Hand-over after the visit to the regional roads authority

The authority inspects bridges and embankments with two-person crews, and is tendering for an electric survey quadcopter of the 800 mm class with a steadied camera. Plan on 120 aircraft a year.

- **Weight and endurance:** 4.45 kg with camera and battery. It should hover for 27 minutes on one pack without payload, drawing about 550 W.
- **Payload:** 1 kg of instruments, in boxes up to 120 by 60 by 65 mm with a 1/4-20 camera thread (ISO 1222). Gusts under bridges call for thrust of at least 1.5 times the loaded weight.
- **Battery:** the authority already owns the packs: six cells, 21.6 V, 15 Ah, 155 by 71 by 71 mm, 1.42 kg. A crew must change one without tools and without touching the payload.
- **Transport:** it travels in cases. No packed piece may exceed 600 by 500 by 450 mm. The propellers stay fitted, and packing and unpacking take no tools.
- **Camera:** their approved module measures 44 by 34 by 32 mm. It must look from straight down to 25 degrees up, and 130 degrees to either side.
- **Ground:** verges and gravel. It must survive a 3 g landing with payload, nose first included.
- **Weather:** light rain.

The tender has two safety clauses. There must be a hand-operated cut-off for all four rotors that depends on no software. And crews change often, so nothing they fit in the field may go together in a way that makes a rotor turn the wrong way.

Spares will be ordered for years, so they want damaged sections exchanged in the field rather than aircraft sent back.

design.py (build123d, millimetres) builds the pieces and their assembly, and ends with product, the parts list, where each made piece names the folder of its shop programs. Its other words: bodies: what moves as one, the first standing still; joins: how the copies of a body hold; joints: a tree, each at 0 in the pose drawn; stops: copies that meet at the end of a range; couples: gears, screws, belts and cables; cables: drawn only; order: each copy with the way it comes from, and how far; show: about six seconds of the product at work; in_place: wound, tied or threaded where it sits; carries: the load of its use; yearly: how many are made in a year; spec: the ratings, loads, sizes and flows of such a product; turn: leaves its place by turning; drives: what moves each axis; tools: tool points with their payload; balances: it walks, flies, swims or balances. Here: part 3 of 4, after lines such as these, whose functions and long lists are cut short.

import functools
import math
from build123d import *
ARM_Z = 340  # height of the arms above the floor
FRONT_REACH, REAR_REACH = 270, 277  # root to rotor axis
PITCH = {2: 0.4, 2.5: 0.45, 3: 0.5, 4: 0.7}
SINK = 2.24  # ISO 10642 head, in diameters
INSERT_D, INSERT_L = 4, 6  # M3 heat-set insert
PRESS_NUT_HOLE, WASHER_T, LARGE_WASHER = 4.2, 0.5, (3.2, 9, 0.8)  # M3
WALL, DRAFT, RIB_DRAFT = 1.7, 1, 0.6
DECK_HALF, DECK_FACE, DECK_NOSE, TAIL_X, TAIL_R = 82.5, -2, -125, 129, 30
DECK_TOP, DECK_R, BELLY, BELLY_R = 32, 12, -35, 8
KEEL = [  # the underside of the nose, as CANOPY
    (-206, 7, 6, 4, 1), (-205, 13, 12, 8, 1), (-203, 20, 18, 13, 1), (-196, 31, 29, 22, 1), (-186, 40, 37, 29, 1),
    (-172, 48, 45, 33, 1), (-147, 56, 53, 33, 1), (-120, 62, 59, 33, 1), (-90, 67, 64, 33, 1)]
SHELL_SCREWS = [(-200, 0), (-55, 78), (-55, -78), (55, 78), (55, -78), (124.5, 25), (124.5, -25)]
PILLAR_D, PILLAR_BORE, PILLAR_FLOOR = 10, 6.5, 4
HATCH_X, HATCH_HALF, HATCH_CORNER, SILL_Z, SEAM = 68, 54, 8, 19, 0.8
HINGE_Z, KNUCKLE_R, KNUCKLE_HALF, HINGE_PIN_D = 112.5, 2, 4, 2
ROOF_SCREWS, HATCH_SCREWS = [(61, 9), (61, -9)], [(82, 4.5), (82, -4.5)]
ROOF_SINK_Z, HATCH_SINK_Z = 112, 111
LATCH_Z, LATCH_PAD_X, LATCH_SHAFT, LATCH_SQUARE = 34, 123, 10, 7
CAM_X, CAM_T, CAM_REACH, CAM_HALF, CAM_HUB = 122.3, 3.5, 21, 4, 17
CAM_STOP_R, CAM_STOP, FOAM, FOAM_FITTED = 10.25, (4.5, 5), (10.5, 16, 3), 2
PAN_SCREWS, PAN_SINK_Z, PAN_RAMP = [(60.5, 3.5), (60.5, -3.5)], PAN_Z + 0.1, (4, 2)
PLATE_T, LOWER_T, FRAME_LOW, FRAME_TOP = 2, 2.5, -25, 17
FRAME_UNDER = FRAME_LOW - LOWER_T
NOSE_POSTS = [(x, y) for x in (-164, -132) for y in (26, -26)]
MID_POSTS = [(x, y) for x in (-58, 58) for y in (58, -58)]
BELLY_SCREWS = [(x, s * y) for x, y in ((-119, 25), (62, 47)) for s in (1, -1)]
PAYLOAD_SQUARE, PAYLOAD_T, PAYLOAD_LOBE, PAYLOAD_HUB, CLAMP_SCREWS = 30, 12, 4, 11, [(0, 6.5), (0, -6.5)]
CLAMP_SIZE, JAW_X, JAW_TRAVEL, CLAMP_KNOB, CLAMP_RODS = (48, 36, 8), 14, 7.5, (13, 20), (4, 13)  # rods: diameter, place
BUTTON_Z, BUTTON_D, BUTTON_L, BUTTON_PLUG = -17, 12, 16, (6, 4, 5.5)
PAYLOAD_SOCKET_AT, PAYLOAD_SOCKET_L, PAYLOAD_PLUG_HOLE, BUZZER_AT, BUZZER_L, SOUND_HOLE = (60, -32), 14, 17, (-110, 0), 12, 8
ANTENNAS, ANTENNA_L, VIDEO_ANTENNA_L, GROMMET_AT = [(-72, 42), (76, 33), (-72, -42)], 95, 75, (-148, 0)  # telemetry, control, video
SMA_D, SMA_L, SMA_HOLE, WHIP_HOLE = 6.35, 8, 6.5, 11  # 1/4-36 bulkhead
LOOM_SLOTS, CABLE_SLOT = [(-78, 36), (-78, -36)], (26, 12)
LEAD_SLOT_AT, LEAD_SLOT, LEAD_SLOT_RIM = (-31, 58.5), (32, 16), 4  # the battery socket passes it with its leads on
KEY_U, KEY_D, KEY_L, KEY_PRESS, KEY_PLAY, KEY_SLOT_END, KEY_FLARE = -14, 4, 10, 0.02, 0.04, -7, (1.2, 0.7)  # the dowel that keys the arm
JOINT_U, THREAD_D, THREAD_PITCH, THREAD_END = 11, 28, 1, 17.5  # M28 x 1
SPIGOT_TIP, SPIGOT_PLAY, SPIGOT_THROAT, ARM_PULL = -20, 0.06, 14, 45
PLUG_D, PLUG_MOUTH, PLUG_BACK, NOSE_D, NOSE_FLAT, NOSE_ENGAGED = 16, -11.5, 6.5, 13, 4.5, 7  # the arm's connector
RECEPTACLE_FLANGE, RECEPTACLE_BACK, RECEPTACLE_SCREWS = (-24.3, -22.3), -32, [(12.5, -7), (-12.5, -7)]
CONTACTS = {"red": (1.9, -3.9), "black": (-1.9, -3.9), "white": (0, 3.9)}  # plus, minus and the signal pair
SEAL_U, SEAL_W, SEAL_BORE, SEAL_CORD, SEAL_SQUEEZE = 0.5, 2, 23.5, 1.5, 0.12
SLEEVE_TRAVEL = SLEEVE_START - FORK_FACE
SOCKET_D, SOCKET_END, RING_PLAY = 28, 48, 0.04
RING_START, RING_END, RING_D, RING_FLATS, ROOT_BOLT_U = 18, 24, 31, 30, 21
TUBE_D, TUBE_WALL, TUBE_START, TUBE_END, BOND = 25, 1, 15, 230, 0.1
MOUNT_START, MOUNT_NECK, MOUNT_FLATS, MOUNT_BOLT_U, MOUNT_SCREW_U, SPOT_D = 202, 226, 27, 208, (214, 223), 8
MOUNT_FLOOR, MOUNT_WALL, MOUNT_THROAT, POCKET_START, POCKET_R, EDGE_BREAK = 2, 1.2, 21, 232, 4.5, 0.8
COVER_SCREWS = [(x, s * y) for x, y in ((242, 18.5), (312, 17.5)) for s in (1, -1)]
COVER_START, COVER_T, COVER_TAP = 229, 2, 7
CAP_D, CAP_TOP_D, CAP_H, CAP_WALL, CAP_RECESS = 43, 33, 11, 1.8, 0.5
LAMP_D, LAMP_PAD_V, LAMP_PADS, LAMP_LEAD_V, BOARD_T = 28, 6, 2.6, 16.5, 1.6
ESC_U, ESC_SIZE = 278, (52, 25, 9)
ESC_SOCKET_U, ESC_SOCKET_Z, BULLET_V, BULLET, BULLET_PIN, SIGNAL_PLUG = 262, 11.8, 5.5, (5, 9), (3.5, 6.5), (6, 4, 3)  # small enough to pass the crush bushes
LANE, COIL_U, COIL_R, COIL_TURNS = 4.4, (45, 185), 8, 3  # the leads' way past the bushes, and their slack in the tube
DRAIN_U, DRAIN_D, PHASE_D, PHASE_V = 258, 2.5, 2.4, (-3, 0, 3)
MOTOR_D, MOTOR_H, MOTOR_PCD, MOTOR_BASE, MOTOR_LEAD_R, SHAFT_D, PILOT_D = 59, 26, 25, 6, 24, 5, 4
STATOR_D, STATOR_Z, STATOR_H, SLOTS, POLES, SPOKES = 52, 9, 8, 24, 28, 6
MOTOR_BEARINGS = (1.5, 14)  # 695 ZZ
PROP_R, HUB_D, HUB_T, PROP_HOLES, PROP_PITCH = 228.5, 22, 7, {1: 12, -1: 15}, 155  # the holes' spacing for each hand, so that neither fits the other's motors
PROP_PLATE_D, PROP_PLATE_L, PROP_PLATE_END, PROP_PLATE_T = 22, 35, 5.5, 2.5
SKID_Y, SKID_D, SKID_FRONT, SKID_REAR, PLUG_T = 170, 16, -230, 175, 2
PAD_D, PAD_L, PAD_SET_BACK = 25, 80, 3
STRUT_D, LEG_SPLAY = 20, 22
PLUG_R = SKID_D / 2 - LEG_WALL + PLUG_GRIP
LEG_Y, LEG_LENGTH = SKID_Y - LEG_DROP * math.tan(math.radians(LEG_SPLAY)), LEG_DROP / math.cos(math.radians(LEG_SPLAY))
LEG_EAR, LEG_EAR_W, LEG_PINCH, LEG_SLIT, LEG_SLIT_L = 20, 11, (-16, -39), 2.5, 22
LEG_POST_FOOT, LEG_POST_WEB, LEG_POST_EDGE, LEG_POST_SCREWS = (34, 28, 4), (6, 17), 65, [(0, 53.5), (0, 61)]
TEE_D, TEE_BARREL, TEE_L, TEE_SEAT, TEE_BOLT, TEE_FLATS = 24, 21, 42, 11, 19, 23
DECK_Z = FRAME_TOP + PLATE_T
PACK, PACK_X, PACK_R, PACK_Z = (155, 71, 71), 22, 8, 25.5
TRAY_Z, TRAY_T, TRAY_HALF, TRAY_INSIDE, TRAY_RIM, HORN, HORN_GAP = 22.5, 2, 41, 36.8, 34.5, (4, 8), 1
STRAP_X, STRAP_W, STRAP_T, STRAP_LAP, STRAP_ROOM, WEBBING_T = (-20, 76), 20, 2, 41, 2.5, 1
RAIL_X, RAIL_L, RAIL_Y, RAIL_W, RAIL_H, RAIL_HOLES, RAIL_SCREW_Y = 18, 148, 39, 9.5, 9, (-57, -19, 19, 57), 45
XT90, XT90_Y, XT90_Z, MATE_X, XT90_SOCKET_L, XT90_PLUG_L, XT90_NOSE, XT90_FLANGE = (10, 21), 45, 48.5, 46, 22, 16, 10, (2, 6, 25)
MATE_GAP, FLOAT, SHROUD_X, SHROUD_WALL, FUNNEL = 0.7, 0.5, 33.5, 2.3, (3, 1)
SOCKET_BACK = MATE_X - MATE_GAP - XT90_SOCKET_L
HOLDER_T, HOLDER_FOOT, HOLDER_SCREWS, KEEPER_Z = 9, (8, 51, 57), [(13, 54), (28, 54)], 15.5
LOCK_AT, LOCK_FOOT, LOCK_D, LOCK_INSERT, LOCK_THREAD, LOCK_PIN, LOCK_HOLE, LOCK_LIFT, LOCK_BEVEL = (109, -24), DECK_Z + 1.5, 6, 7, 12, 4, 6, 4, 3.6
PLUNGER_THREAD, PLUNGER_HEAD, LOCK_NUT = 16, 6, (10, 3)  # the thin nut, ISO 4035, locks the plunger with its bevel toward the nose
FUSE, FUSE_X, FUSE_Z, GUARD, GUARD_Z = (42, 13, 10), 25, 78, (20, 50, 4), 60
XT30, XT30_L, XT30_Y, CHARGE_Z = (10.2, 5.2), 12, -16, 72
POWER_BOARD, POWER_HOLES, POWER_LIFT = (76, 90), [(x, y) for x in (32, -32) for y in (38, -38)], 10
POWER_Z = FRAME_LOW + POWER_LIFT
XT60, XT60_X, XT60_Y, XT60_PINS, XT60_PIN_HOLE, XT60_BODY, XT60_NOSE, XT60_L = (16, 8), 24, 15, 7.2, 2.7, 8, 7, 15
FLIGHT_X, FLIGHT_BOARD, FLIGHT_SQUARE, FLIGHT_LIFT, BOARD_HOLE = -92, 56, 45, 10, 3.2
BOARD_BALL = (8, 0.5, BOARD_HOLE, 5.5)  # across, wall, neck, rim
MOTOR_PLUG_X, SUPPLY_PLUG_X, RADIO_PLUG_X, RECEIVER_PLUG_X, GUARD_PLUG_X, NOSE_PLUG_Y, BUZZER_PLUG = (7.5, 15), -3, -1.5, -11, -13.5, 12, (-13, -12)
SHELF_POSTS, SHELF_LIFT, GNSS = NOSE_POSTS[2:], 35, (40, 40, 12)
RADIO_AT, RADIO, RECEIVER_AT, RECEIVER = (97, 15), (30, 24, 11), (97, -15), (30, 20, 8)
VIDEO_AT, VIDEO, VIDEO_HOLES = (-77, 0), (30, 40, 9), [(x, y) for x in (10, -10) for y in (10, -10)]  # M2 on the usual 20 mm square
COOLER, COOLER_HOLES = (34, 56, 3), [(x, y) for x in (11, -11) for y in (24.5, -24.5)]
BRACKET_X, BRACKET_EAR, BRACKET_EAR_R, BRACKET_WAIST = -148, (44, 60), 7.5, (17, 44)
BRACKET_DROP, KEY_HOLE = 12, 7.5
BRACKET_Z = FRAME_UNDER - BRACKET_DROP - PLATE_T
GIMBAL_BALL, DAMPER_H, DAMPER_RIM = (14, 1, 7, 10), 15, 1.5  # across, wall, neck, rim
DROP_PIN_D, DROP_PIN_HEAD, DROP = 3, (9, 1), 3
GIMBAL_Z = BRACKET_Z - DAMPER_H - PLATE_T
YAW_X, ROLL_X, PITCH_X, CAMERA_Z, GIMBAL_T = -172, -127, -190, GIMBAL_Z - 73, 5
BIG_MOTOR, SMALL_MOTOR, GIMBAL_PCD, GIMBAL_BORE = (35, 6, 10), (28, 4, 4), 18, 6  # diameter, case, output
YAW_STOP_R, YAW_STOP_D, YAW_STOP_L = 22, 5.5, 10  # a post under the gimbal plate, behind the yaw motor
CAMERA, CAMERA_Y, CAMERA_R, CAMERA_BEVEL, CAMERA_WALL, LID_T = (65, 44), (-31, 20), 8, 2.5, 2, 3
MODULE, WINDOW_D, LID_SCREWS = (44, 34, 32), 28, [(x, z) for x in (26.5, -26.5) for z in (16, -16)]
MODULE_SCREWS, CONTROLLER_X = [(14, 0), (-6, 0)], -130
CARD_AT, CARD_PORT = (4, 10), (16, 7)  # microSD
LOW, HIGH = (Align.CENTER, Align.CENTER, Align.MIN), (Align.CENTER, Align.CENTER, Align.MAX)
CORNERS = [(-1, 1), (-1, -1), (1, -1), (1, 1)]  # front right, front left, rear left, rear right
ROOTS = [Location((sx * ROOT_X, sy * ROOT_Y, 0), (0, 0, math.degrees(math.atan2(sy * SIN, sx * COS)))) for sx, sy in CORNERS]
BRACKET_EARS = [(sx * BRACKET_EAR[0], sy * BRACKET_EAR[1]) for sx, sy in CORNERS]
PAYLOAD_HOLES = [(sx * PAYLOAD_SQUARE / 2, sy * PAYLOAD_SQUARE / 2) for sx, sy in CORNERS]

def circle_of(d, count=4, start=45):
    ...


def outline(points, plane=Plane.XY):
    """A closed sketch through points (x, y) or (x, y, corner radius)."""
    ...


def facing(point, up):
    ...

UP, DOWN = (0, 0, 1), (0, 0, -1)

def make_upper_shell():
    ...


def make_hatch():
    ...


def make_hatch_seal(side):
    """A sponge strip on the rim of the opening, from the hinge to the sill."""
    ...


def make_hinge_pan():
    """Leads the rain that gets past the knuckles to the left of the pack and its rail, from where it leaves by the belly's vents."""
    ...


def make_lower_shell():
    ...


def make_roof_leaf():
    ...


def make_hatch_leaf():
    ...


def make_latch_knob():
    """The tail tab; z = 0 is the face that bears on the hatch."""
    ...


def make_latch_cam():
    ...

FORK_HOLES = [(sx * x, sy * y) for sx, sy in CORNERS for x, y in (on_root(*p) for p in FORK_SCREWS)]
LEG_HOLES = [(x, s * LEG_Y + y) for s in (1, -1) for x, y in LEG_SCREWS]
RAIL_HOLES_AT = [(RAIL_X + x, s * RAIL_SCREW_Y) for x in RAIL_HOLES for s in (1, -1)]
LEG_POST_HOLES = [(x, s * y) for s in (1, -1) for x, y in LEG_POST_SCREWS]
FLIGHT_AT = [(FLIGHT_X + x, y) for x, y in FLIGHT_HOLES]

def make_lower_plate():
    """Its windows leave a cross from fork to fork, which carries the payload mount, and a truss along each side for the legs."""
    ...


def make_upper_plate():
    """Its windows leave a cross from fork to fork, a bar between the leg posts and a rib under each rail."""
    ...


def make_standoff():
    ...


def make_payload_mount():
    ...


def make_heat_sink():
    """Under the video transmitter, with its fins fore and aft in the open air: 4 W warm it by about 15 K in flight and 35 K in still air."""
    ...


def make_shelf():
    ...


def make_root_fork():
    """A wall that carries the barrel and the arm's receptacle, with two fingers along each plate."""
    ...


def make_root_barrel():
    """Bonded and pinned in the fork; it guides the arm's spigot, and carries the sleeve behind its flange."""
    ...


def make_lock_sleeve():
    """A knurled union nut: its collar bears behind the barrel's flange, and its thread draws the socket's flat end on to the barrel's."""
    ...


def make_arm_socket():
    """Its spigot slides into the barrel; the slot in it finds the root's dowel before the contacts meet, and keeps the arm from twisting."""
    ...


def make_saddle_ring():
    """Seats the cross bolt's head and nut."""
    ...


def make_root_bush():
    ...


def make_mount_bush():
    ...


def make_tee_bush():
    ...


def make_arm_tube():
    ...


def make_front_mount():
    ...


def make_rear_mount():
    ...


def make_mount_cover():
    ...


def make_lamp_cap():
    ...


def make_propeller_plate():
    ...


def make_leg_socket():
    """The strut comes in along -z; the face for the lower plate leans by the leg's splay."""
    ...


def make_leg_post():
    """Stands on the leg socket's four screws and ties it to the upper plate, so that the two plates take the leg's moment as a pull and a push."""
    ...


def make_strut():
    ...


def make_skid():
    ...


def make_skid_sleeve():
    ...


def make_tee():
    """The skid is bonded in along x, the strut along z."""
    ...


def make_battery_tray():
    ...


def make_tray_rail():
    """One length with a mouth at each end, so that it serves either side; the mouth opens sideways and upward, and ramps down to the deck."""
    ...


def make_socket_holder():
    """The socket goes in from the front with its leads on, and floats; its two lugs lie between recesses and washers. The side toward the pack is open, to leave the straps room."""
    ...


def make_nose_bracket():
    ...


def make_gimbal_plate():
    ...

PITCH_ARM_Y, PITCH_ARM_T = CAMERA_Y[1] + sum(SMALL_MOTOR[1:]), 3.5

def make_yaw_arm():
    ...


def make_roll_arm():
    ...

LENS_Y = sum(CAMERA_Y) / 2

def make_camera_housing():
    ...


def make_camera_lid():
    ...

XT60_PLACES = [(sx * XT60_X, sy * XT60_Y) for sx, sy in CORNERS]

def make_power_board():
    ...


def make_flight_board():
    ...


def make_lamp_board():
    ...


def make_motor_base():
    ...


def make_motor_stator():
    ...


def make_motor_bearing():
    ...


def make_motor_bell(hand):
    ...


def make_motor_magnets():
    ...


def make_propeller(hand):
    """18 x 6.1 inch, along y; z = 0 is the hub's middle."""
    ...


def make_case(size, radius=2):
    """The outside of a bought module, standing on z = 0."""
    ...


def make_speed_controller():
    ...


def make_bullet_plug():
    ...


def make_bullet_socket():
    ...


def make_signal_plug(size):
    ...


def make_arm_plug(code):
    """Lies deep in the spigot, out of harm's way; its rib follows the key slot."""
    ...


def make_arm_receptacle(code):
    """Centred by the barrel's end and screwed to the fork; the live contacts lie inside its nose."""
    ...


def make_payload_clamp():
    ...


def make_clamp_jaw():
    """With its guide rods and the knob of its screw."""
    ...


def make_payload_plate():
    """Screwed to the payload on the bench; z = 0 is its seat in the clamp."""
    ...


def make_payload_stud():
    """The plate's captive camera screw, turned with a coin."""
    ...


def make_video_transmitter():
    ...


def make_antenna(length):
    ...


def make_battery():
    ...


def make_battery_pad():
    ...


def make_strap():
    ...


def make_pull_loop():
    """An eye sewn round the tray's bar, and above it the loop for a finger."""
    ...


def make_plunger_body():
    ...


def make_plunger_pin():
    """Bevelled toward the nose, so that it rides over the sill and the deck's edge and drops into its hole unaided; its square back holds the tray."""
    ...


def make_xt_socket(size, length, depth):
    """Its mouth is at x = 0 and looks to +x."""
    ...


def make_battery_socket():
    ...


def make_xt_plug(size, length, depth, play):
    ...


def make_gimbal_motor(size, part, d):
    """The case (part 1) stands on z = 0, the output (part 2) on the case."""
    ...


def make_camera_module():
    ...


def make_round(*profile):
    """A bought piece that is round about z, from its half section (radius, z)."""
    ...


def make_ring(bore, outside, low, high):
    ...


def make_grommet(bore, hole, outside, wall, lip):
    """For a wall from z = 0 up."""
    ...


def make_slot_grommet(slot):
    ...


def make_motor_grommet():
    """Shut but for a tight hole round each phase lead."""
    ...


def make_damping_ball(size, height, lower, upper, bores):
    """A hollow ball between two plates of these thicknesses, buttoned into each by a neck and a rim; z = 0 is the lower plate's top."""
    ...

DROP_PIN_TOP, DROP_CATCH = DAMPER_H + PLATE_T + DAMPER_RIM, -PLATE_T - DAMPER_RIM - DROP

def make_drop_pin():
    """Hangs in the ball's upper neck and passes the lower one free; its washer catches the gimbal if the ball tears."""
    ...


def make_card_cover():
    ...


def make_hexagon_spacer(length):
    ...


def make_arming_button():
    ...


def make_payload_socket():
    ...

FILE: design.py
def make_buzzer():
    return make_round((0, -BUZZER_L), (BUTTON_D / 2, -BUZZER_L), (BUTTON_D / 2, 0), (7.5, 0), (7.5, 3, 1), (1.5, 3), (1.5, 1), (0, 1))


def make_panel_nut(d, flats, height=2):
    r = flats / 2
    with BuildPart() as nut:
        with BuildSketch():
            RegularPolygon(r, 6, major_radius=False)
            Circle(d / 2, mode=Mode.SUBTRACT)
        extrude(amount=height)
        revolve(outline([(0, 0), (r, 0), (1.2 * r, 0.25 * height), (1.2 * r, 0.75 * height), (r, height), (0, height)], Plane.XZ), Axis.Z, mode=Mode.INTERSECT)
    return nut.part


# ---------------------------------------------------------------- standard parts
@functools.cache
def make_screw(kind, d, length):
    r, tip = d / 2, 0.12 * d
    if kind == "TAPPING":
        shank, head = [(0, -length), (0.2, -length), (r, 0.8 * d - length)], [(r, 0), (0.95 * d, 0), (0.95 * d, 0.45 * d), (0.64 * d, 0.83 * d), (0, 0.83 * d)]
    else:
        shank = [(0, -length), (r - tip, -length), (r, tip - length)]
        cap = {2: 1.9, 2.5: 2.25, 3: 2.75, 4: 3.5}[d]
        head = {"ISO4762": [(r, 0), (cap, 0), (cap, 0.9 * d), (0.91 * cap, d), (0, d)],
                "ISO7380": [(r, 0), (0.95 * d, 0), (0.95 * d, 0.08 * d), (0.86 * d, 0.22 * d), (0.45 * d, 0.55 * d), (0, 0.55 * d)],
                "ISO10642": [(r, r - SINK * r), (SINK * r, 0), (0, 0)]}[kind]
    with BuildPart() as screw:
        revolve(outline(shank + head, Plane.XZ), Axis.Z)
        with BuildSketch(Plane.XY.offset(head[-1][1])):
            RegularPolygon((0.41 if kind == "ISO4762" else 0.32) * d, 6, major_radius=False)
        extrude(amount=-(0.55 if kind == "ISO4762" else 0.38) * d, mode=Mode.SUBTRACT)
    return screw.part


def make_nut(locking):
    with BuildPart() as nut:
        with BuildSketch():
            RegularPolygon(2.75, 6, major_radius=False)
        extrude(amount=2.4)
        revolve(outline([(0, 0), (2.75, 0), (3.3, 0.45), (3.3, 1.95), (2.75, 2.4), (0, 2.4)], Plane.XZ), Axis.Z, mode=Mode.INTERSECT)
        if locking:
            with Locations((0, 0, 2.4)):
                Cone(2.6, 2.2, 1.6, align=LOW)
        Hole(1.5)
    return nut.part


def make_dowel(d, length):
    r, lead = d / 2, 0.1 * d
    return make_round((0, 0), (r - lead, 0), (r, lead), (r, length - lead), (r - lead, length), (0, length))


def make_o_ring():
    with BuildPart() as ring:
        Torus((SEAL_BORE + SEAL_CORD) / 2, SEAL_CORD / 2)
    return ring.part


# ---------------------------------------------------------------- places
BODY = Pos(0, 0, ARM_Z)
ARMS = [BODY * root for root in ROOTS]
HEADS = [arm * Rot(0 if k < 2 else 180, 0, 0) for k, arm in enumerate(ARMS)]  # the rear motors hang
REACH = [FRONT_REACH, FRONT_REACH, REAR_REACH, REAR_REACH]
MOTORS = [head * Pos(reach, 0, SOCKET_D / 2) for head, reach in zip(HEADS, REACH)]
PROPELLERS = [arm * Pos(reach, 0, (1 if k < 2 else -1) * (SOCKET_D / 2 + MOTOR_H + HUB_T / 2)) for k, (arm, reach) in enumerate(zip(ARMS, REACH))]
COVERS = [head * Pos(0, 0, -SOCKET_D / 2) * Rot(180, 0, 0) for head in HEADS]
SIDES = [Rot(0, 0, 0), Rot(0, 0, 180)]
TEES = [side * Pos(0, SKID_Y, PAD_D / 2) for side in SIDES]
STRUTS = [tee * Rot(LEG_SPLAY, 0, 0) for tee in TEES]
SKIDS = [Pos(0, s * SKID_Y, PAD_D / 2) for s in (1, -1)]
LEG_SOCKETS = [BODY * side * Pos(0, LEG_Y, FRAME_UNDER) * Rot(LEG_SPLAY, 0, 0) for side in SIDES]
LATCH = BODY * Pos(TAIL_X, 0, LATCH_Z) * Rot(0, 90, 0)
YAW = BODY * Pos(YAW_X, 0, GIMBAL_Z) * Rot(180, 0, 0)
ROLL = BODY * Pos(ROLL_X, 0, CAMERA_Z) * Rot(0, -90, 0)
PITCH_MOTOR = BODY * Pos(PITCH_X, PITCH_ARM_Y, CAMERA_Z) * Rot(90, 0, 0)
CAMERA_AT = BODY * Pos(PITCH_X, 0, CAMERA_Z) * Rot(-90, 0, 0)
XT60_AT = [BODY * Pos(x, y, POWER_Z + BOARD_T + XT60[1] / 2) * Rot(0, 0, 180 * (x < 0)) * Pos(XT60_BODY - 1, 0, 0) for x, y in XT60_PLACES]
SIDEWAYS, FLIP = Rot(-90, 0, 0), Rot(180, 0, 0)
ESC_SOCKETS = [head * Pos(ESC_SOCKET_U, 0, ESC_SOCKET_Z - SOCKET_D / 2) for head in HEADS]
BUTTON = BODY * Pos(TAIL_X, 0, BUTTON_Z) * Rot(0, 90, 0)
KEEPERS = [BODY * Pos(SOCKET_BACK, XT90_Y, XT90_Z + s * KEEPER_Z) * Rot(0, -90, 0) for s in (1, -1)]
PLUNGER, CLAMP, COOLER_AT = BODY * Pos(*LOCK_AT, LOCK_FOOT), BODY * Pos(0, 0, FRAME_UNDER - PAYLOAD_T - CLAMP_SIZE[2]), BODY * Pos(*VIDEO_AT, FRAME_UNDER)
EARS_AT = [(BRACKET_X + x, y) for x, y in BRACKET_EARS]


def spread(points, z, way=UP, frame=BODY):
    return [frame * Pos(x, y, z) * (FLIP if way == DOWN else Pos()) for x, y in points]


def each(frames, *places):
    return [frame * place for frame in frames for place in places]


def copies(piece, places):
    return [place * piece for place in places]


if __name__ == "__main__":
    sleeve, socket, cover = make_lock_sleeve(), make_arm_socket(), make_mount_cover()
    washer = make_round((1.6, 0), (3.5, 0), (3.5, 0.5), (2.8, (RING_FLATS - MOUNT_FLATS) / 2), (1.6, (RING_FLATS - MOUNT_FLATS) / 2))
    washers = [Pos(MOUNT_BOLT_U, s * MOUNT_FLATS / 2, 0) * Rot(-90 * s, 0, 0) for s in (1, -1)]
    pad_places = [Pos(SKID_FRONT + PAD_SET_BACK, 0, 0), Pos(SKID_REAR - PAD_L, 0, 0)]
    plug_places = [Pos(SKID_FRONT + PLUG_T, 0, 0) * Rot(0, -90, 0), Pos(SKID_REAR - PLUG_T, 0, 0) * Rot(0, 90, 0)]
    large_washer, dampers = make_ring(*LARGE_WASHER[:2], 0, LARGE_WASHER[2]), spread(EARS_AT, BRACKET_Z - DAMPER_H)
    plain_washer = make_ring(3.2, 7, 0, WASHER_T)
    gimbal_holes, big_length = circle_of(GIMBAL_PCD), sum(BIG_MOTOR[1:])
    assembly = Compound(children=[
        BODY * make_upper_shell(),  # Upper shell-1
        BODY * make_lower_shell(),  # Lower shell-1
        BODY * make_hatch(),  # Hatch-1
        BODY * make_hatch_seal(1),  # Right hatch seal-1
        BODY * make_hatch_seal(-1),  # Left hatch seal-1
        BODY * make_hinge_pan(),  # Hinge pan-1
        *copies(make_screw("ISO10642", 2, 5), spread(PAN_SCREWS, PAN_SINK_Z, DOWN)),  # Pan screw
        *copies(make_ring(3, INSERT_D, -INSERT_L, 0), spread(SHELL_SCREWS, 0, DOWN)),  # Insert
        BODY * Pos(*SHELL_SCREWS[0], -PILLAR_FLOOR) * FLIP * plain_washer,  # Shell washer-1
        *copies(make_screw("ISO4762", 3, 10), spread(SHELL_SCREWS[:1], -PILLAR_FLOOR - WASHER_T, DOWN) + spread(SHELL_SCREWS[1:], -PILLAR_FLOOR, DOWN)),  # Shell screw
        BODY * make_roof_leaf(),  # Roof leaf-1
        BODY * make_hatch_leaf(),  # Hatch leaf-1
        BODY * Pos(HATCH_X, -2 * KNUCKLE_HALF, HINGE_Z) * SIDEWAYS * make_dowel(HINGE_PIN_D, 4 * KNUCKLE_HALF),  # Hinge pin-1
        *copies(make_screw("ISO10642", 2, 6), spread(ROOF_SCREWS, ROOF_SINK_Z) + spread(HATCH_SCREWS, HATCH_SINK_Z)),  # Hinge screw
        LATCH * make_latch_knob(),  # Latch knob-1
        LATCH * Pos(0, 0, CAM_X - TAIL_X) * make_latch_cam(),  # Latch cam-1
        LATCH * Pos(0, 0, CAM_X - TAIL_X) * make_ring(*FOAM[:2], 0, FOAM[2]),  # Friction washer-1
        LATCH * Pos(0, 0, CAM_X - CAM_T - TAIL_X) * FLIP * large_washer,  # Latch washer-1
        LATCH * Pos(0, 0, CAM_X - CAM_T - TAIL_X - LARGE_WASHER[2]) * FLIP * make_screw("TAPPING", 2.9, 9.5),  # Latch screw-1
        BODY * Pos(0, 0, FRAME_UNDER) * make_lower_plate(),  # Lower plate-1
        BODY * Pos(0, 0, FRAME_TOP) * make_upper_plate(),  # Upper plate-1
        *copies(make_slot_grommet(CABLE_SLOT), spread(LOOM_SLOTS, FRAME_TOP)),  # Slot grommet
        BODY * Pos(*LEAD_SLOT_AT, FRAME_TOP) * make_slot_grommet(LEAD_SLOT),  # Lead grommet-1
        *copies(make_standoff(), spread(MID_POSTS + NOSE_POSTS, FRAME_LOW)),  # Standoff
        *copies(make_screw("ISO7380", 3, 8), spread(MID_POSTS + NOSE_POSTS[:2], DECK_Z) + spread(MID_POSTS, FRAME_UNDER, DOWN)),  # Standoff screw
        *copies(make_round((1.5, -0.9), (PRESS_NUT_HOLE / 2, -0.9), (PRESS_NUT_HOLE / 2, 0), (3.15, 0), (3.15, 1.5), (1.5, 1.5)), spread(BELLY_SCREWS, FRAME_LOW)),  # Press nut
        *copies(plain_washer, spread(BELLY_SCREWS, BELLY, DOWN)),  # Belly washer
        *copies(make_screw("ISO7380", 3, 14), spread(BELLY_SCREWS, BELLY - WASHER_T, DOWN)),  # Belly screw
        BODY * Pos(0, 0, FRAME_UNDER - PAYLOAD_T) * make_payload_mount(),  # Payload mount-1
        *copies(make_screw("ISO7380", 3, 8), spread(PAYLOAD_HOLES, FRAME_LOW)),  # Payload screw
        CLAMP * make_payload_clamp(),  # Payload clamp-1
        CLAMP * make_clamp_jaw(),  # Clamp jaw-1
        *copies(make_screw("ISO10642", 4, 16), spread(CLAMP_SCREWS, 0, DOWN, CLAMP)),  # Clamp screw
        CLAMP * make_payload_plate(),  # Payload plate-1
        CLAMP * make_payload_stud(),  # Payload stud-1
        BODY * Pos(*PAYLOAD_SOCKET_AT, FRAME_UNDER) * FLIP * make_payload_socket(),  # Payload socket-1
        BODY * Pos(*BUZZER_AT, FRAME_UNDER) * FLIP * make_buzzer(),  # Buzzer-1
        *copies(make_root_fork(), ARMS),  # Root fork
        *copies(make_screw("ISO7380", 3, 6), spread(FORK_HOLES, FRAME_UNDER, DOWN) + spread(FORK_HOLES, DECK_Z)),  # Fork screw
        *copies(make_root_barrel(), ARMS),  # Root barrel
        *copies(make_o_ring(), each(ARMS, Pos(SEAL_U, 0, 0) * Rot(0, 90, 0))),  # O-ring
        *copies(sleeve, ARMS[:2]),  # Front sleeve
        *copies(sleeve, ARMS[2:]),  # Rear sleeve
        *copies(make_dowel(KEY_D, KEY_L), each(ARMS, Pos(KEY_U, 0, FRAME_TOP - KEY_L))),  # Key pin
        *copies(make_arm_receptacle(1), ARMS[::2]),  # Arm receptacle A
        *copies(make_arm_receptacle(-1), ARMS[1::2]),  # Arm receptacle B
        *copies(make_screw("ISO7380", 3, 10), each(ARMS, *[Pos(RECEPTACLE_FLANGE[0], *at) * Rot(0, -90, 0) for at in RECEPTACLE_SCREWS])),  # Receptacle screw
        *copies(make_arm_plug(1), ARMS[::2]),  # Arm plug A
        *copies(make_arm_plug(-1), ARMS[1::2]),  # Arm plug B
        *copies(socket, ARMS[:2]),  # Front socket
        *copies(socket, ARMS[2:]),  # Rear socket
        *copies(make_saddle_ring(), each(ARMS, Location(Plane.YZ.offset(RING_START)))),  # Saddle ring
        *copies(make_arm_tube(), ARMS),  # Arm tube
        *copies(make_root_bush(), each(ARMS, Pos(ROOT_BOLT_U, 0, 0) * SIDEWAYS)),  # Root bush
        *copies(make_mount_bush(), each(ARMS, Pos(MOUNT_BOLT_U, 0, 0) * SIDEWAYS, *[Pos(u, 0, 0) for u in MOUNT_SCREW_U])),  # Mount bush
        *copies(make_screw("ISO4762", 3, 35), each(ARMS, *[Pos(u, RING_FLATS / 2, 0) * SIDEWAYS for u in (ROOT_BOLT_U, MOUNT_BOLT_U)])),  # Cross bolt
        *copies(make_nut(True), each(ARMS, *[Pos(u, -RING_FLATS / 2, 0) * Rot(90, 0, 0) for u in (ROOT_BOLT_U, MOUNT_BOLT_U)])),  # Cross nut
        *copies(washer, each(ARMS[:2], *washers)),  # Front cone washer
        *copies(washer, each(ARMS[2:], *washers)),  # Rear cone washer
        *copies(make_front_mount(), HEADS[:2]),  # Front mount
        *copies(make_rear_mount(), HEADS[2:]),  # Rear mount
        *copies(make_screw("ISO7380", 3, 30), each(ARMS, *[Pos(u, 0, MOUNT_FLATS / 2) for u in MOUNT_SCREW_U])),  # Mount bolt
        *copies(make_nut(False), each(ARMS, *[Pos(u, 0, -MOUNT_FLATS / 2) * FLIP for u in MOUNT_SCREW_U])),  # Mount nut
        *copies(cover, COVERS[:2]),  # Front cover
        *copies(cover, COVERS[2:]),  # Rear cover
        *copies(make_screw("ISO10642", 2.5, 8), each(COVERS, *[Pos(x, y, COVER_T) for x, y in COVER_SCREWS])),  # Cover screw
        *copies(make_lamp_board(), each(COVERS, Pos(REAR_REACH, 0, COVER_T - CAP_RECESS))),  # Lamp board
        *copies(make_lamp_cap(), each(COVERS, Pos(REAR_REACH, 0, COVER_T - CAP_RECESS))),  # Lamp cap
        *copies(make_speed_controller(), each(HEADS, Pos(ESC_U, 0, -SOCKET_D / 2))),  # Speed controller
        *copies(make_bullet_socket(), each(ESC_SOCKETS, Pos(0, BULLET_V, 0) * Rot(0, -90, 0))),  # Bullet socket
        *copies(make_bullet_plug(), each(ESC_SOCKETS, Pos(0, -BULLET_V, 0) * Rot(0, -90, 0))),  # Bullet plug
        *copies(make_signal_plug(SIGNAL_PLUG), ESC_SOCKETS),  # Signal plug
        *copies(make_grommet(2.5, 4, 5, COVER_T - CAP_RECESS, 0.6), each(COVERS, Pos(REAR_REACH, LAMP_LEAD_V, 0))),  # Lamp grommet
        *copies(make_motor_grommet(), each(MOTORS, Pos(MOTOR_LEAD_R, 0, -MOUNT_FLOOR))),  # Motor grommet
        *copies(make_motor_base(), MOTORS[::2]),  # Motor base A
        *copies(make_motor_base(), MOTORS[1::2]),  # Motor base B
        *copies(make_motor_stator(), MOTORS[::2]),  # Motor stator A
        *copies(make_motor_stator(), MOTORS[1::2]),  # Motor stator B
        *copies(make_motor_bearing(), each(MOTORS[::2], *[Pos(0, 0, z) for z in MOTOR_BEARINGS])),  # Motor bearing A
        *copies(make_motor_bearing(), each(MOTORS[1::2], *[Pos(0, 0, z) for z in MOTOR_BEARINGS])),  # Motor bearing B
        *copies(make_motor_bell(1), MOTORS[::2]),  # Motor bell A
        *copies(make_motor_bell(-1), MOTORS[1::2]),  # Motor bell B
        *copies(make_motor_magnets(), MOTORS[::2]),  # Motor magnets A
        *copies(make_motor_magnets(), MOTORS[1::2]),  # Motor magnets B
        *copies(make_screw("ISO4762", 3, 8), each(MOTORS, *spread(circle_of(MOTOR_PCD), -MOUNT_FLOOR, DOWN, Pos()))),  # Motor screw
        *copies(make_propeller(1), PROPELLERS[::2]),  # Anticlockwise propeller
        *copies(make_propeller(-1), PROPELLERS[1::2]),  # Clockwise propeller
        *copies(make_propeller_plate(), each(MOTORS, Pos(0, 0, MOTOR_H + HUB_T))),  # Propeller plate
        *copies(make_screw("ISO7380", 3, 16), [motor * Pos(0, s * PROP_HOLES[(-1) ** k] / 2, MOTOR_H + HUB_T + PROP_PLATE_T) for k, motor in enumerate(MOTORS) for s in (1, -1)]),  # Propeller screw
        *copies(make_leg_socket(), LEG_SOCKETS),  # Leg socket
        *copies(make_leg_post(), [BODY * side * Pos(0, 0, FRAME_LOW) for side in SIDES]),  # Leg post
        *copies(make_screw("ISO7380", 3, 12), spread(LEG_HOLES, FRAME_LOW + LEG_POST_FOOT[2])),  # Leg screw
        *copies(make_screw("ISO7380", 3, 8), spread(LEG_POST_HOLES, DECK_Z)),  # Leg post screw

        *copies(make_screw("ISO4762", 3, 16), each(LEG_SOCKETS, Pos(LEG_EAR_W / 2, *LEG_PINCH) * Rot(0, 90, 0))),  # Pinch screw
        *copies(make_nut(True), each(LEG_SOCKETS, Pos(-LEG_EAR_W / 2, *LEG_PINCH) * Rot(0, -90, 0))),  # Pinch nut
        *copies(make_strut(), each(STRUTS, Rot(0, -90, 0))),  # Strut
        *copies(make_tee(), STRUTS),  # Tee
        *copies(make_tee_bush(), each(STRUTS, Pos(0, 0, TEE_BOLT) * SIDEWAYS)),  # Tee bush
        *copies(make_screw("ISO7380", 3, 30), each(STRUTS, Pos(0, TEE_FLATS / 2, TEE_BOLT) * SIDEWAYS)),  # Tee bolt
        *copies(make_nut(True), each(STRUTS, Pos(0, -TEE_FLATS / 2, TEE_BOLT) * Rot(90, 0, 0))),  # Tee nut
        *copies(make_skid(), SKIDS),  # Skid
        *copies(make_skid_sleeve(), each(SKIDS, *pad_places)),  # Skid sleeve
        *copies(make_round((0, -10), (PLUG_R - 0.8, -10), (PLUG_R, -9), (PLUG_R, 0), (SKID_D / 2, 0), (SKID_D / 2, 1), (SKID_D / 2 - 1, PLUG_T), (0, PLUG_T)), each(SKIDS, *plug_places)),  # Skid plug
        BODY * make_battery_tray(),  # Battery tray-1
        BODY * Pos(PACK_X, 0, TRAY_Z + TRAY_T) * make_battery_pad(),  # Battery pad-1
        BODY * Pos(PACK_X, 0, PACK_Z + PACK[2] / 2) * make_battery(),  # Battery-1
        BODY * Pos(FUSE_X, PACK[1] / 2, FUSE_Z) * SIDEWAYS * make_case(FUSE),  # Main fuse-1
        BODY * Pos(PACK_X - PACK[0] / 2, 0, GUARD_Z) * Rot(0, -90, 0) * make_case(GUARD),  # Cell guard-1
        BODY * Pos(PACK_X - PACK[0] / 2 - GUARD[2] - XT30[1] / 2, XT30_Y, CHARGE_Z) * Rot(0, -90, 0) * make_xt_socket(XT30, XT30_L, 5),  # Charge socket-1
        BODY * make_pull_loop(),  # Pull loop-1
        *copies(make_strap(), spread([(x, 0) for x in STRAP_X], 0)),  # Strap
        BODY * Pos(MATE_X, XT90_Y, XT90_Z) * make_xt_plug(XT90, XT90_PLUG_L, XT90_NOSE, 0.03),  # Battery plug-1
        BODY * Pos(MATE_X - MATE_GAP, XT90_Y, XT90_Z) * make_battery_socket(),  # Battery socket-1
        BODY * make_socket_holder(),  # Socket holder-1
        *copies(large_washer, KEEPERS),  # Socket washer
        *copies(make_screw("TAPPING", 2.9, 9.5), each(KEEPERS, Pos(0, 0, LARGE_WASHER[2]))),  # Socket screw
        PLUNGER * FLIP * make_ring(LOCK_D, LOCK_INSERT, -LOCK_THREAD, 0),  # Plunger insert-1
        PLUNGER * make_plunger_body(),  # Plunger body-1
        PLUNGER * make_plunger_pin(),  # Plunger pin-1
        PLUNGER * Pos(0, 0, LOCK_THREAD) * make_panel_nut(LOCK_D, *LOCK_NUT),  # Plunger nut-1
        *copies(make_tray_rail(), [BODY * Pos(RAIL_X, 0, DECK_Z) * side for side in SIDES]),  # Tray rail
        *copies(make_screw("TAPPING", 2.9, 9.5), spread(RAIL_HOLES_AT + HOLDER_SCREWS, FRAME_TOP, DOWN)),  # Rail screw
        BODY * Pos(0, 0, POWER_Z) * make_power_board(),  # Power board-1
        *copies(make_ring(3, 5.5, 0, POWER_LIFT), spread(POWER_HOLES, FRAME_LOW)),  # Board spacer
        *copies(make_screw("ISO7380", 3, 6), spread(POWER_HOLES, FRAME_UNDER, DOWN)),  # Spacer screw
        *copies(make_screw("ISO7380", 3, 5), spread(POWER_HOLES, POWER_Z + BOARD_T)),  # Board screw
        *copies(make_xt_plug(XT60, XT60_BODY, XT60_NOSE, -0.02), each(XT60_AT, Rot(0, 0, 180))),  # Power outlet
        *copies(make_xt_socket(XT60, XT60_L, XT60_NOSE), each(XT60_AT, Rot(0, 0, 180))),  # Power plug
        BODY * Pos(FLIGHT_X, 0, DECK_Z + FLIGHT_LIFT) * make_flight_board(),  # Flight board-1
        *copies(make_damping_ball(BOARD_BALL, FLIGHT_LIFT, PLATE_T, BOARD_T, (1.6, 1.6)), spread(FLIGHT_AT, DECK_Z)),  # Board damper
        *copies(make_hexagon_spacer(SHELF_LIFT), spread(SHELF_POSTS, DECK_Z)),  # Shelf spacer
        BODY * Pos(SHELF_POSTS[0][0], 0, DECK_Z + SHELF_LIFT) * make_shelf(),  # Shelf-1
        *copies(make_screw("ISO7380", 3, 8), spread(SHELF_POSTS, DECK_Z + SHELF_LIFT + PLATE_T)),  # Shelf screw
        BODY * Pos(SHELF_POSTS[0][0], 0, DECK_Z + SHELF_LIFT + PLATE_T) * make_case(GNSS, 8),  # Satellite receiver-1
        BODY * Pos(*RADIO_AT, FRAME_LOW) * make_case(RADIO),  # Telemetry radio-1
        BODY * Pos(*RECEIVER_AT, FRAME_LOW) * make_case(RECEIVER),  # Control receiver-1
        COOLER_AT * make_heat_sink(),  # Heat sink-1
        *copies(make_screw("ISO4762", 2, 6), spread(COOLER_HOLES, LOWER_T, UP, COOLER_AT)),  # Heat sink screw
        COOLER_AT * make_video_transmitter(),  # Video transmitter-1
        *copies(make_screw("ISO4762", 2, 12), spread(VIDEO_HOLES, VIDEO[2], UP, COOLER_AT)),  # Transmitter screw
        *copies(make_antenna(ANTENNA_L), spread(ANTENNAS[:2], FRAME_UNDER, DOWN)),  # Antenna
        BODY * Pos(*ANTENNAS[2], FRAME_UNDER) * FLIP * make_antenna(VIDEO_ANTENNA_L),  # Video antenna-1
        *copies(make_panel_nut(SMA_D, 8), spread(ANTENNAS, FRAME_LOW)),  # Antenna nut
        BUTTON * make_arming_button(),  # Arming button-1
        BODY * Pos(TAIL_X - BUTTON_L, 0, BUTTON_Z) * make_signal_plug(BUTTON_PLUG),  # Button plug-1
        *copies(make_panel_nut(BUTTON_D, 14), [BUTTON * Pos(0, 0, -WALL) * FLIP, *spread([PAYLOAD_SOCKET_AT, BUZZER_AT], FRAME_LOW)]),  # Button nut
        BODY * Pos(*GROMMET_AT, -KEEL[-1][3]) * make_grommet(6, 10, 13, WALL, 1.2),  # Grommet-1
        BODY * Pos(BRACKET_X, 0, BRACKET_Z) * make_nose_bracket(),  # Nose bracket-1
        *copies(make_hexagon_spacer(BRACKET_DROP), spread(NOSE_POSTS, FRAME_UNDER, DOWN)),  # Bracket spacer
        *copies(make_screw("ISO7380", 3, 8), spread(NOSE_POSTS, BRACKET_Z, DOWN)),  # Bracket screw
        *copies(make_damping_ball(GIMBAL_BALL, DAMPER_H, PLATE_T, PLATE_T, (DROP_PIN_D + 1.6, DROP_PIN_D - 0.2)), dampers),  # Gimbal damper
        *copies(make_drop_pin(), dampers),  # Drop pin
        *copies(make_ring(DROP_PIN_D - 0.1, DROP_PIN_HEAD[0], DROP_CATCH - 1.5, DROP_CATCH), dampers),  # Drop washer
        BODY * Pos(BRACKET_X, 0, GIMBAL_Z) * make_gimbal_plate(),  # Gimbal plate-1
        YAW * Pos(YAW_STOP_R, 0, 0) * make_ring(3, YAW_STOP_D, 0, YAW_STOP_L),  # Yaw stop-1
        YAW * Pos(YAW_STOP_R, 0, -PLATE_T) * FLIP * make_screw("ISO7380", 3, 8),  # Yaw stop screw-1
        BODY * Pos(CONTROLLER_X, 0, GIMBAL_Z + PLATE_T) * make_case((26, 34, 8)),  # Gimbal controller-1
        *copies(make_gimbal_motor(BIG_MOTOR, 1, 2.5), [YAW, ROLL]),  # Gimbal motor case
        *copies(make_gimbal_motor(BIG_MOTOR, 2, 2.5), [YAW, ROLL]),  # Gimbal motor output
        PITCH_MOTOR * make_gimbal_motor(SMALL_MOTOR, 1, 2),  # Pitch motor case-1
        PITCH_MOTOR * make_gimbal_motor(SMALL_MOTOR, 2, 2),  # Pitch motor output-1
        BODY * make_yaw_arm(),  # Yaw arm-1
        BODY * make_roll_arm(),  # Roll arm-1
        *copies(make_screw("ISO7380", 2.5, 6), spread(gimbal_holes, -PLATE_T, DOWN, YAW)),  # Yaw motor screw
        *copies(make_screw("ISO7380", 2.5, 10), spread(gimbal_holes, big_length + GIMBAL_T, UP, YAW) + spread(gimbal_holes, -GIMBAL_T, DOWN, ROLL) + spread(gimbal_holes, big_length + GIMBAL_T, UP, ROLL)),  # Gimbal screw
        *copies(make_screw("ISO10642", 2, 6), spread(gimbal_holes, -PITCH_ARM_T, DOWN, PITCH_MOTOR)),  # Pitch motor screw
        *copies(make_screw("ISO4762", 2, 6), spread(gimbal_holes, CAMERA_Y[1] - LID_T, DOWN, CAMERA_AT)),  # Housing screw
        CAMERA_AT * make_camera_housing(),  # Camera housing-1
        CAMERA_AT * make_camera_lid(),  # Camera lid-1
        CAMERA_AT * make_camera_module(),  # Camera module-1
        CAMERA_AT * Pos(*CARD_AT, CAMERA_Y[0]) * make_card_cover(),  # Card cover-1
        CAMERA_AT * facing((-CAMERA[0] / 2, 0, LENS_Y), (1, 0, 0)) * make_round((0, 0), (WINDOW_D / 2, 0), (WINDOW_D / 2, 1), (0, 1)),  # Camera window-1
        *copies(make_ring(2, 3, -4, 0), spread(LID_SCREWS, CAMERA_Y[0] + LID_T, DOWN, CAMERA_AT)),  # Lid insert
        *copies(make_screw("ISO10642", 2, 8), spread(LID_SCREWS, CAMERA_Y[0], DOWN, CAMERA_AT)),  # Lid screw
        *copies(make_screw("ISO10642", 2, 12), spread(MODULE_SCREWS, CAMERA_Y[0], DOWN, CAMERA_AT)),  # Module screw
    ])


# ---------------------------------------------------------------- product
RED, GREY, SILVER, CARBON, NYLON, DARK_STEEL = "#b0100f anodised aluminium", "#5b6167 anodised aluminium", "#c6c9ce paint", "#2b2b29 plastic", "#232323 plastic", "blackened steel"
ALLOY, STRONG_ALLOY, EXTRUDED, STAINLESS, LAMINATE = "aluminium 6061-T6", "aluminium 7075-T6", "aluminium 6063-T6", "stainless steel 304", "phenolic laminate"
BLACK = "#2b2b29 anodised aluminium"
MOTOR = "brushless outrunner motor 5208 340 rpm/V 6S 650 W"
BIG_GIMBAL, SMALL_GIMBAL = "hollow-shaft gimbal motor 2804 with encoder 12 V 10 W", "hollow-shaft gimbal motor 2203 with encoder 12 V 6 W"
XT90_PAIR, PLUNGER_UNIT = "90 A, 120 A peak, with two signal pins", "self-latching spring plunger M6 x 16 with a bevelled, non-turning pin 4 x 4 and no rest position, 4 to 10 N"
ARM_PAIR = "16 mm round, keyed, 2 x 40 A and two signal contacts"
CLAMP_UNIT, PLATE_UNIT = "Arca-Swiss type quick-release screw clamp 36 mm", "Arca-Swiss type camera plate 48 mm with captive 1/4-20 screw, sprung pin and safety stops"
PLACE_NAMES = ["front right", "front left", "rear left", "rear right"]


def made(folder, material, finish, **more):
    return {"folder": folder, "material": material, "finish": finish, **more}


def bought(name, finish, material=None, grams=None, **more):
    return {"bought": name, "finish": finish, **({"material": material, "grams": grams} if material else {}), **more}


def thread(d, start, end, male=False, pitch=None):
    return {"male": male, "d": d, "pitch": pitch or PITCH[d], "from": list(start), "to": list(end)}


def tapped(d, points, z0, z1):
    return [thread(d, (x, y, z0), (x, y, z1)) for x, y in points]


def names(piece, first, last=None):
    return [f"{piece}-{n}" for n in range(first, (last or first) + 1)]


def of_arm(k, *pieces):
    """The copies of arm k: a piece's name, or (name, how many an arm has); a name in lower case has a front and a rear finish."""
    out = []
    for piece in pieces:
        piece, count = piece if isinstance(piece, tuple) else (piece, 1)
        piece, place = (f"{'Front' if k < 2 else 'Rear'} {piece}", k % 2) if piece.islower() else (piece, k)
        out += names(piece, place * count + 1, (place + 1) * count)
    return out


def coded(k, piece):
    """Arm k's half of a connector: coding A for anticlockwise arms, B for clockwise ones."""
    return f"{piece} {'AB'[k % 2]}-{k // 2 + 1}"


def of_motor(k, *parts):
    """Pieces of arm k's motor, which has two bearings: motor A takes anticlockwise propellers, B clockwise ones."""
    out = []
    for part in parts:
        count = 2 if part == "bearing" else 1
        out += names(f"Motor {part} {'AB'[k % 2]}", k // 2 * count + 1, (k // 2 + 1) * count)
    return out


def point(frame, x, y, z):
    return [round(v, 3) for v in (frame * Pos(x, y, z)).position]


def way(frame, x, y, z):
    return [round(v, 5) for v in ((frame * Pos(x, y, z)).position - frame.position).normalized()]


def put(copies, frame=BODY, direction=UP, travel=30, **more):
    return {"put": [copies] if isinstance(copies, str) else copies, "from": way(frame, *direction), "travel": travel, **more}


def group(name, first, *steps):
    return {"group": name, "steps": [{"put": [first] if isinstance(first, str) else first}, *steps]}


def cable(d, colour, *stations):
    return {"d": d, "finish": f"{colour} rubber", "through": [[body, point(frame, *at), way(frame, *heading)] for body, frame, at, heading in stations]}


OUT, IN, LEFT, RIGHT, OFF_THE_LIP = (1, 0, 0), (-1, 0, 0), (0, -1, 0), (0, 1, 0), (1, 0, -1)
PROPELLER_NAMES = [f"{'Clockwise' if k % 2 else 'Anticlockwise'} propeller-{k // 2 + 1}" for k in range(4)]
SLEEVE_TURN = SLEEVE_TRAVEL / THREAD_PITCH * 360
HATCH_SWING = 184


def arm_steps(k):
    """The arm's plug goes in with its leads on; their far ends pass the bushes and are plugged to the controller before the cover shuts."""
    arm, head, cover, one = ARMS[k], HEADS[k], COVERS[k], lambda *p: of_arm(k, *p)
    (bolt_in, bolt_out), (nut_in, nut_out), (washer_a, washer_b) = one(("Cross bolt", 2)), one(("Cross nut", 2)), one(("cone washer", 2))
    bush_across, *bushes_upright = one(("Mount bush", 3))
    return [
        group(f"boom {k + 1}", one("socket"), put(one("Arm tube"), arm, OUT, 50), put(one("Root bush"), arm, RIGHT, 35), put(one("Saddle ring"), arm, IN, 55), put(bolt_in, arm, RIGHT, 45), put(nut_in, arm, LEFT, 12),
              put(one("mount"), arm, OUT, 50), put(bush_across, arm, RIGHT, 35), put(bushes_upright, arm, UP, 35),
              put(washer_a, arm, RIGHT, 10), put(bolt_out, arm, RIGHT, 45), put(washer_b, arm, LEFT, 15), put(nut_out, arm, LEFT, 12),
              put(one(("Mount bolt", 2)), arm, UP, 40), put(one(("Mount nut", 2)), arm, DOWN, 12), put(coded(k, "Arm plug"), arm, IN, 35), put(one("Motor grommet"), head, UP, 10),
              put(of_motor(k, "base", "stator", "bearing", "bell", "magnets"), head), put(one(("Motor screw", 4)), head, DOWN, 40)),
        group(f"cover {k + 1}", one("cover"), put(one("Lamp grommet"), cover, UP, 10), put(one("Lamp board"), cover), put(one("Lamp cap"), cover), put(one("Speed controller"), cover, DOWN),
              put(one("Bullet socket", "Bullet plug", "Signal plug"), arm, IN, 15)),
        group(f"arm {k + 1}", f"@boom {k + 1}", put(f"@cover {k + 1}", cover), put(one(("Cover screw", 4)), cover, UP, 15)),
        put(f"@arm {k + 1}", arm, OUT, ARM_PULL)]


def root_steps(k):
    arm, one = ARMS[k], lambda *p: of_arm(k, *p)
    return [group(f"nut {k + 1}", one("sleeve"), put(one("O-ring"), arm, OUT, 25)), group(f"barrel {k + 1}", one("Root barrel"), put(f"@nut {k + 1}", arm, IN, 45)),
            group(f"root {k + 1}", one("Root fork"), put(f"@barrel {k + 1}", arm, OUT, 60), put(one("Key pin"), arm, UP, 15),
                  put(coded(k, "Arm receptacle"), arm, IN, 35), put(one(("Receptacle screw", 2)), arm, IN, 25)), put(f"@root {k + 1}")]


def leg_steps(k):
    strut, skid, n = STRUTS[k], SKIDS[k], k + 1
    return [group(f"leg {n}", f"Tee-{n}", put(f"Skid-{n}", skid, OUT, 260),
                  put(f"Skid plug-{2 * n - 1}", skid, IN, 20), put(f"Skid plug-{2 * n}", skid, OUT, 20),
                  put(f"Skid sleeve-{2 * n - 1}", skid, IN, 95), put(f"Skid sleeve-{2 * n}", skid, OUT, 95),
                  put(f"Strut-{n}", strut, UP, 45), put(f"Tee bush-{n}", strut, RIGHT, 35), put(f"Tee bolt-{n}", strut, RIGHT, 40), put(f"Tee nut-{n}", strut, LEFT, 12)),
            put(f"@leg {n}", strut, DOWN, 45), put(f"Pinch screw-{n}", LEG_SOCKETS[k], OUT, 25), put(f"Pinch nut-{n}", LEG_SOCKETS[k], IN, 12)]


def arm_cables(k):
    """Supply and signal from the centre to the root's receptacle, and from the arm's plug to the controller; phase and lamp leads inside the mount. No lead crosses the joint."""
    (sx, sy), arm, head, body, out = CORNERS[k], ARMS[k], HEADS[k], f"arm {k + 1}", []
    socket_z, esc_top = ESC_SOCKET_Z - SOCKET_D / 2, ESC_SIZE[2] - SOCKET_D / 2
    plug_x, plug_z = XT60_X + XT60_BODY - 1 + XT60_L, POWER_Z + BOARD_T + XT60[1] / 2
    at = lambda x, y, z, heading: ("frame", BODY, (sx * x, sy * y, z), (sx * heading[0], sy * heading[1], heading[2]))
    receptacle = lambda colour: ("frame", arm, (RECEPTACLE_BACK, *CONTACTS[colour]), OUT)

    def along_the_tube(colour, v, z):
        """From the plug to the lane (v, z) of the mount, in a loose coil that gives 45 mm or more to lay the cover aside; it has half a turn less where the mount hangs."""
        quarters = 4 * COIL_TURNS - 2 * (k >= 2)
        step, stations = (COIL_U[1] - COIL_U[0]) / quarters, [(body, arm, (u, *CONTACTS[colour]), OUT) for u in (PLUG_BACK, ROOT_BOLT_U + 3)]
        for n in range(quarters + 1):
            a, twist = math.atan2(z, v) + n * math.pi / 2, COIL_R * math.pi / 2 / (1 + (n in (0, quarters)))
            stations.append((body, arm, (COIL_U[0] + n * step, COIL_R * math.cos(a), COIL_R * math.sin(a)), (step, -twist * math.sin(a), twist * math.cos(a))))
        return [*stations, *[(body, head, (u, v, z), OUT) for u in (MOUNT_START + 2, TUBE_END + 1)]]

    for colour, side in (("red", 1), ("black", -1)):
        out += [cable(3.4, colour, at(plug_x, XT60_Y + sx * sy * side * XT60_PINS / 2, plug_z, OUT), receptacle(colour)),
                cable(3.4, colour, *along_the_tube(colour, side * LANE, -LANE), (body, head, (ESC_SOCKET_U - BULLET[1], side * BULLET_V, socket_z), OUT))]
    signal_x, top = sx * (FLIGHT_X + MOTOR_PLUG_X[sx > 0]), DECK_Z + FLIGHT_LIFT + BOARD_T + 2
    start = [at(signal_x, FLIGHT_BOARD / 2, top, RIGHT), at(signal_x, LOOM_SLOTS[0][1], DECK_Z + 2, DOWN)]
    start += [at(signal_x + 12, 34, 9, OUT), at(40, 27, 9, OUT)] if sx > 0 else [at(signal_x - 2, 27, 9, (-0.5, -1, -0.4)), at(signal_x - 15, 23, 5, (-1, 0.8, -0.1))]
    out += [cable(2, "white", *start, receptacle("white")),
            cable(2, "white", *along_the_tube("white", LANE, LANE), (body, head, (ESC_SOCKET_U - SIGNAL_PLUG[0] / 2, 0, socket_z), OUT))]
    lead_u = REACH[k] + MOTOR_LEAD_R
    for y in PHASE_V:  # long enough to lay the cover aside
        r = 12 + y
        out.append(cable(PHASE_D, "black", (body, head, (lead_u, y, SOCKET_D / 2 + STATOR_Z - 2), DOWN), (body, head, (lead_u, y, SOCKET_D / 2 - MOUNT_FLOOR - 1), DOWN),
                         (body, head, (ESC_U + 2, r, 3), IN), (body, head, (ESC_U + 2 - r, 0, 3), LEFT), (body, head, (ESC_U + 2, -r, 1), OUT), (body, head, (ESC_U + 22, -y - 7, esc_top + 1.2), OUT)))
    lamp, cover = COVER_T - CAP_RECESS + BOARD_T, COVERS[k]
    for colour, side in (("red", 1), ("black", -1)):
        u = REAR_REACH + side * 0.55
        out.append(cable(1, colour, (body, cover, (u, ESC_SIZE[1] / 2, -7), RIGHT), (body, cover, (u, LAMP_LEAD_V, -2), UP), (body, cover, (u, LAMP_LEAD_V, 1.5), UP),
                         (body, cover, (u, LAMP_PAD_V + 4, lamp + 2), (0, -1, -0.4)), (body, cover, (REAR_REACH + side * LAMP_PADS / 2, LAMP_PAD_V, lamp), (0, -1, -1))))
    return out
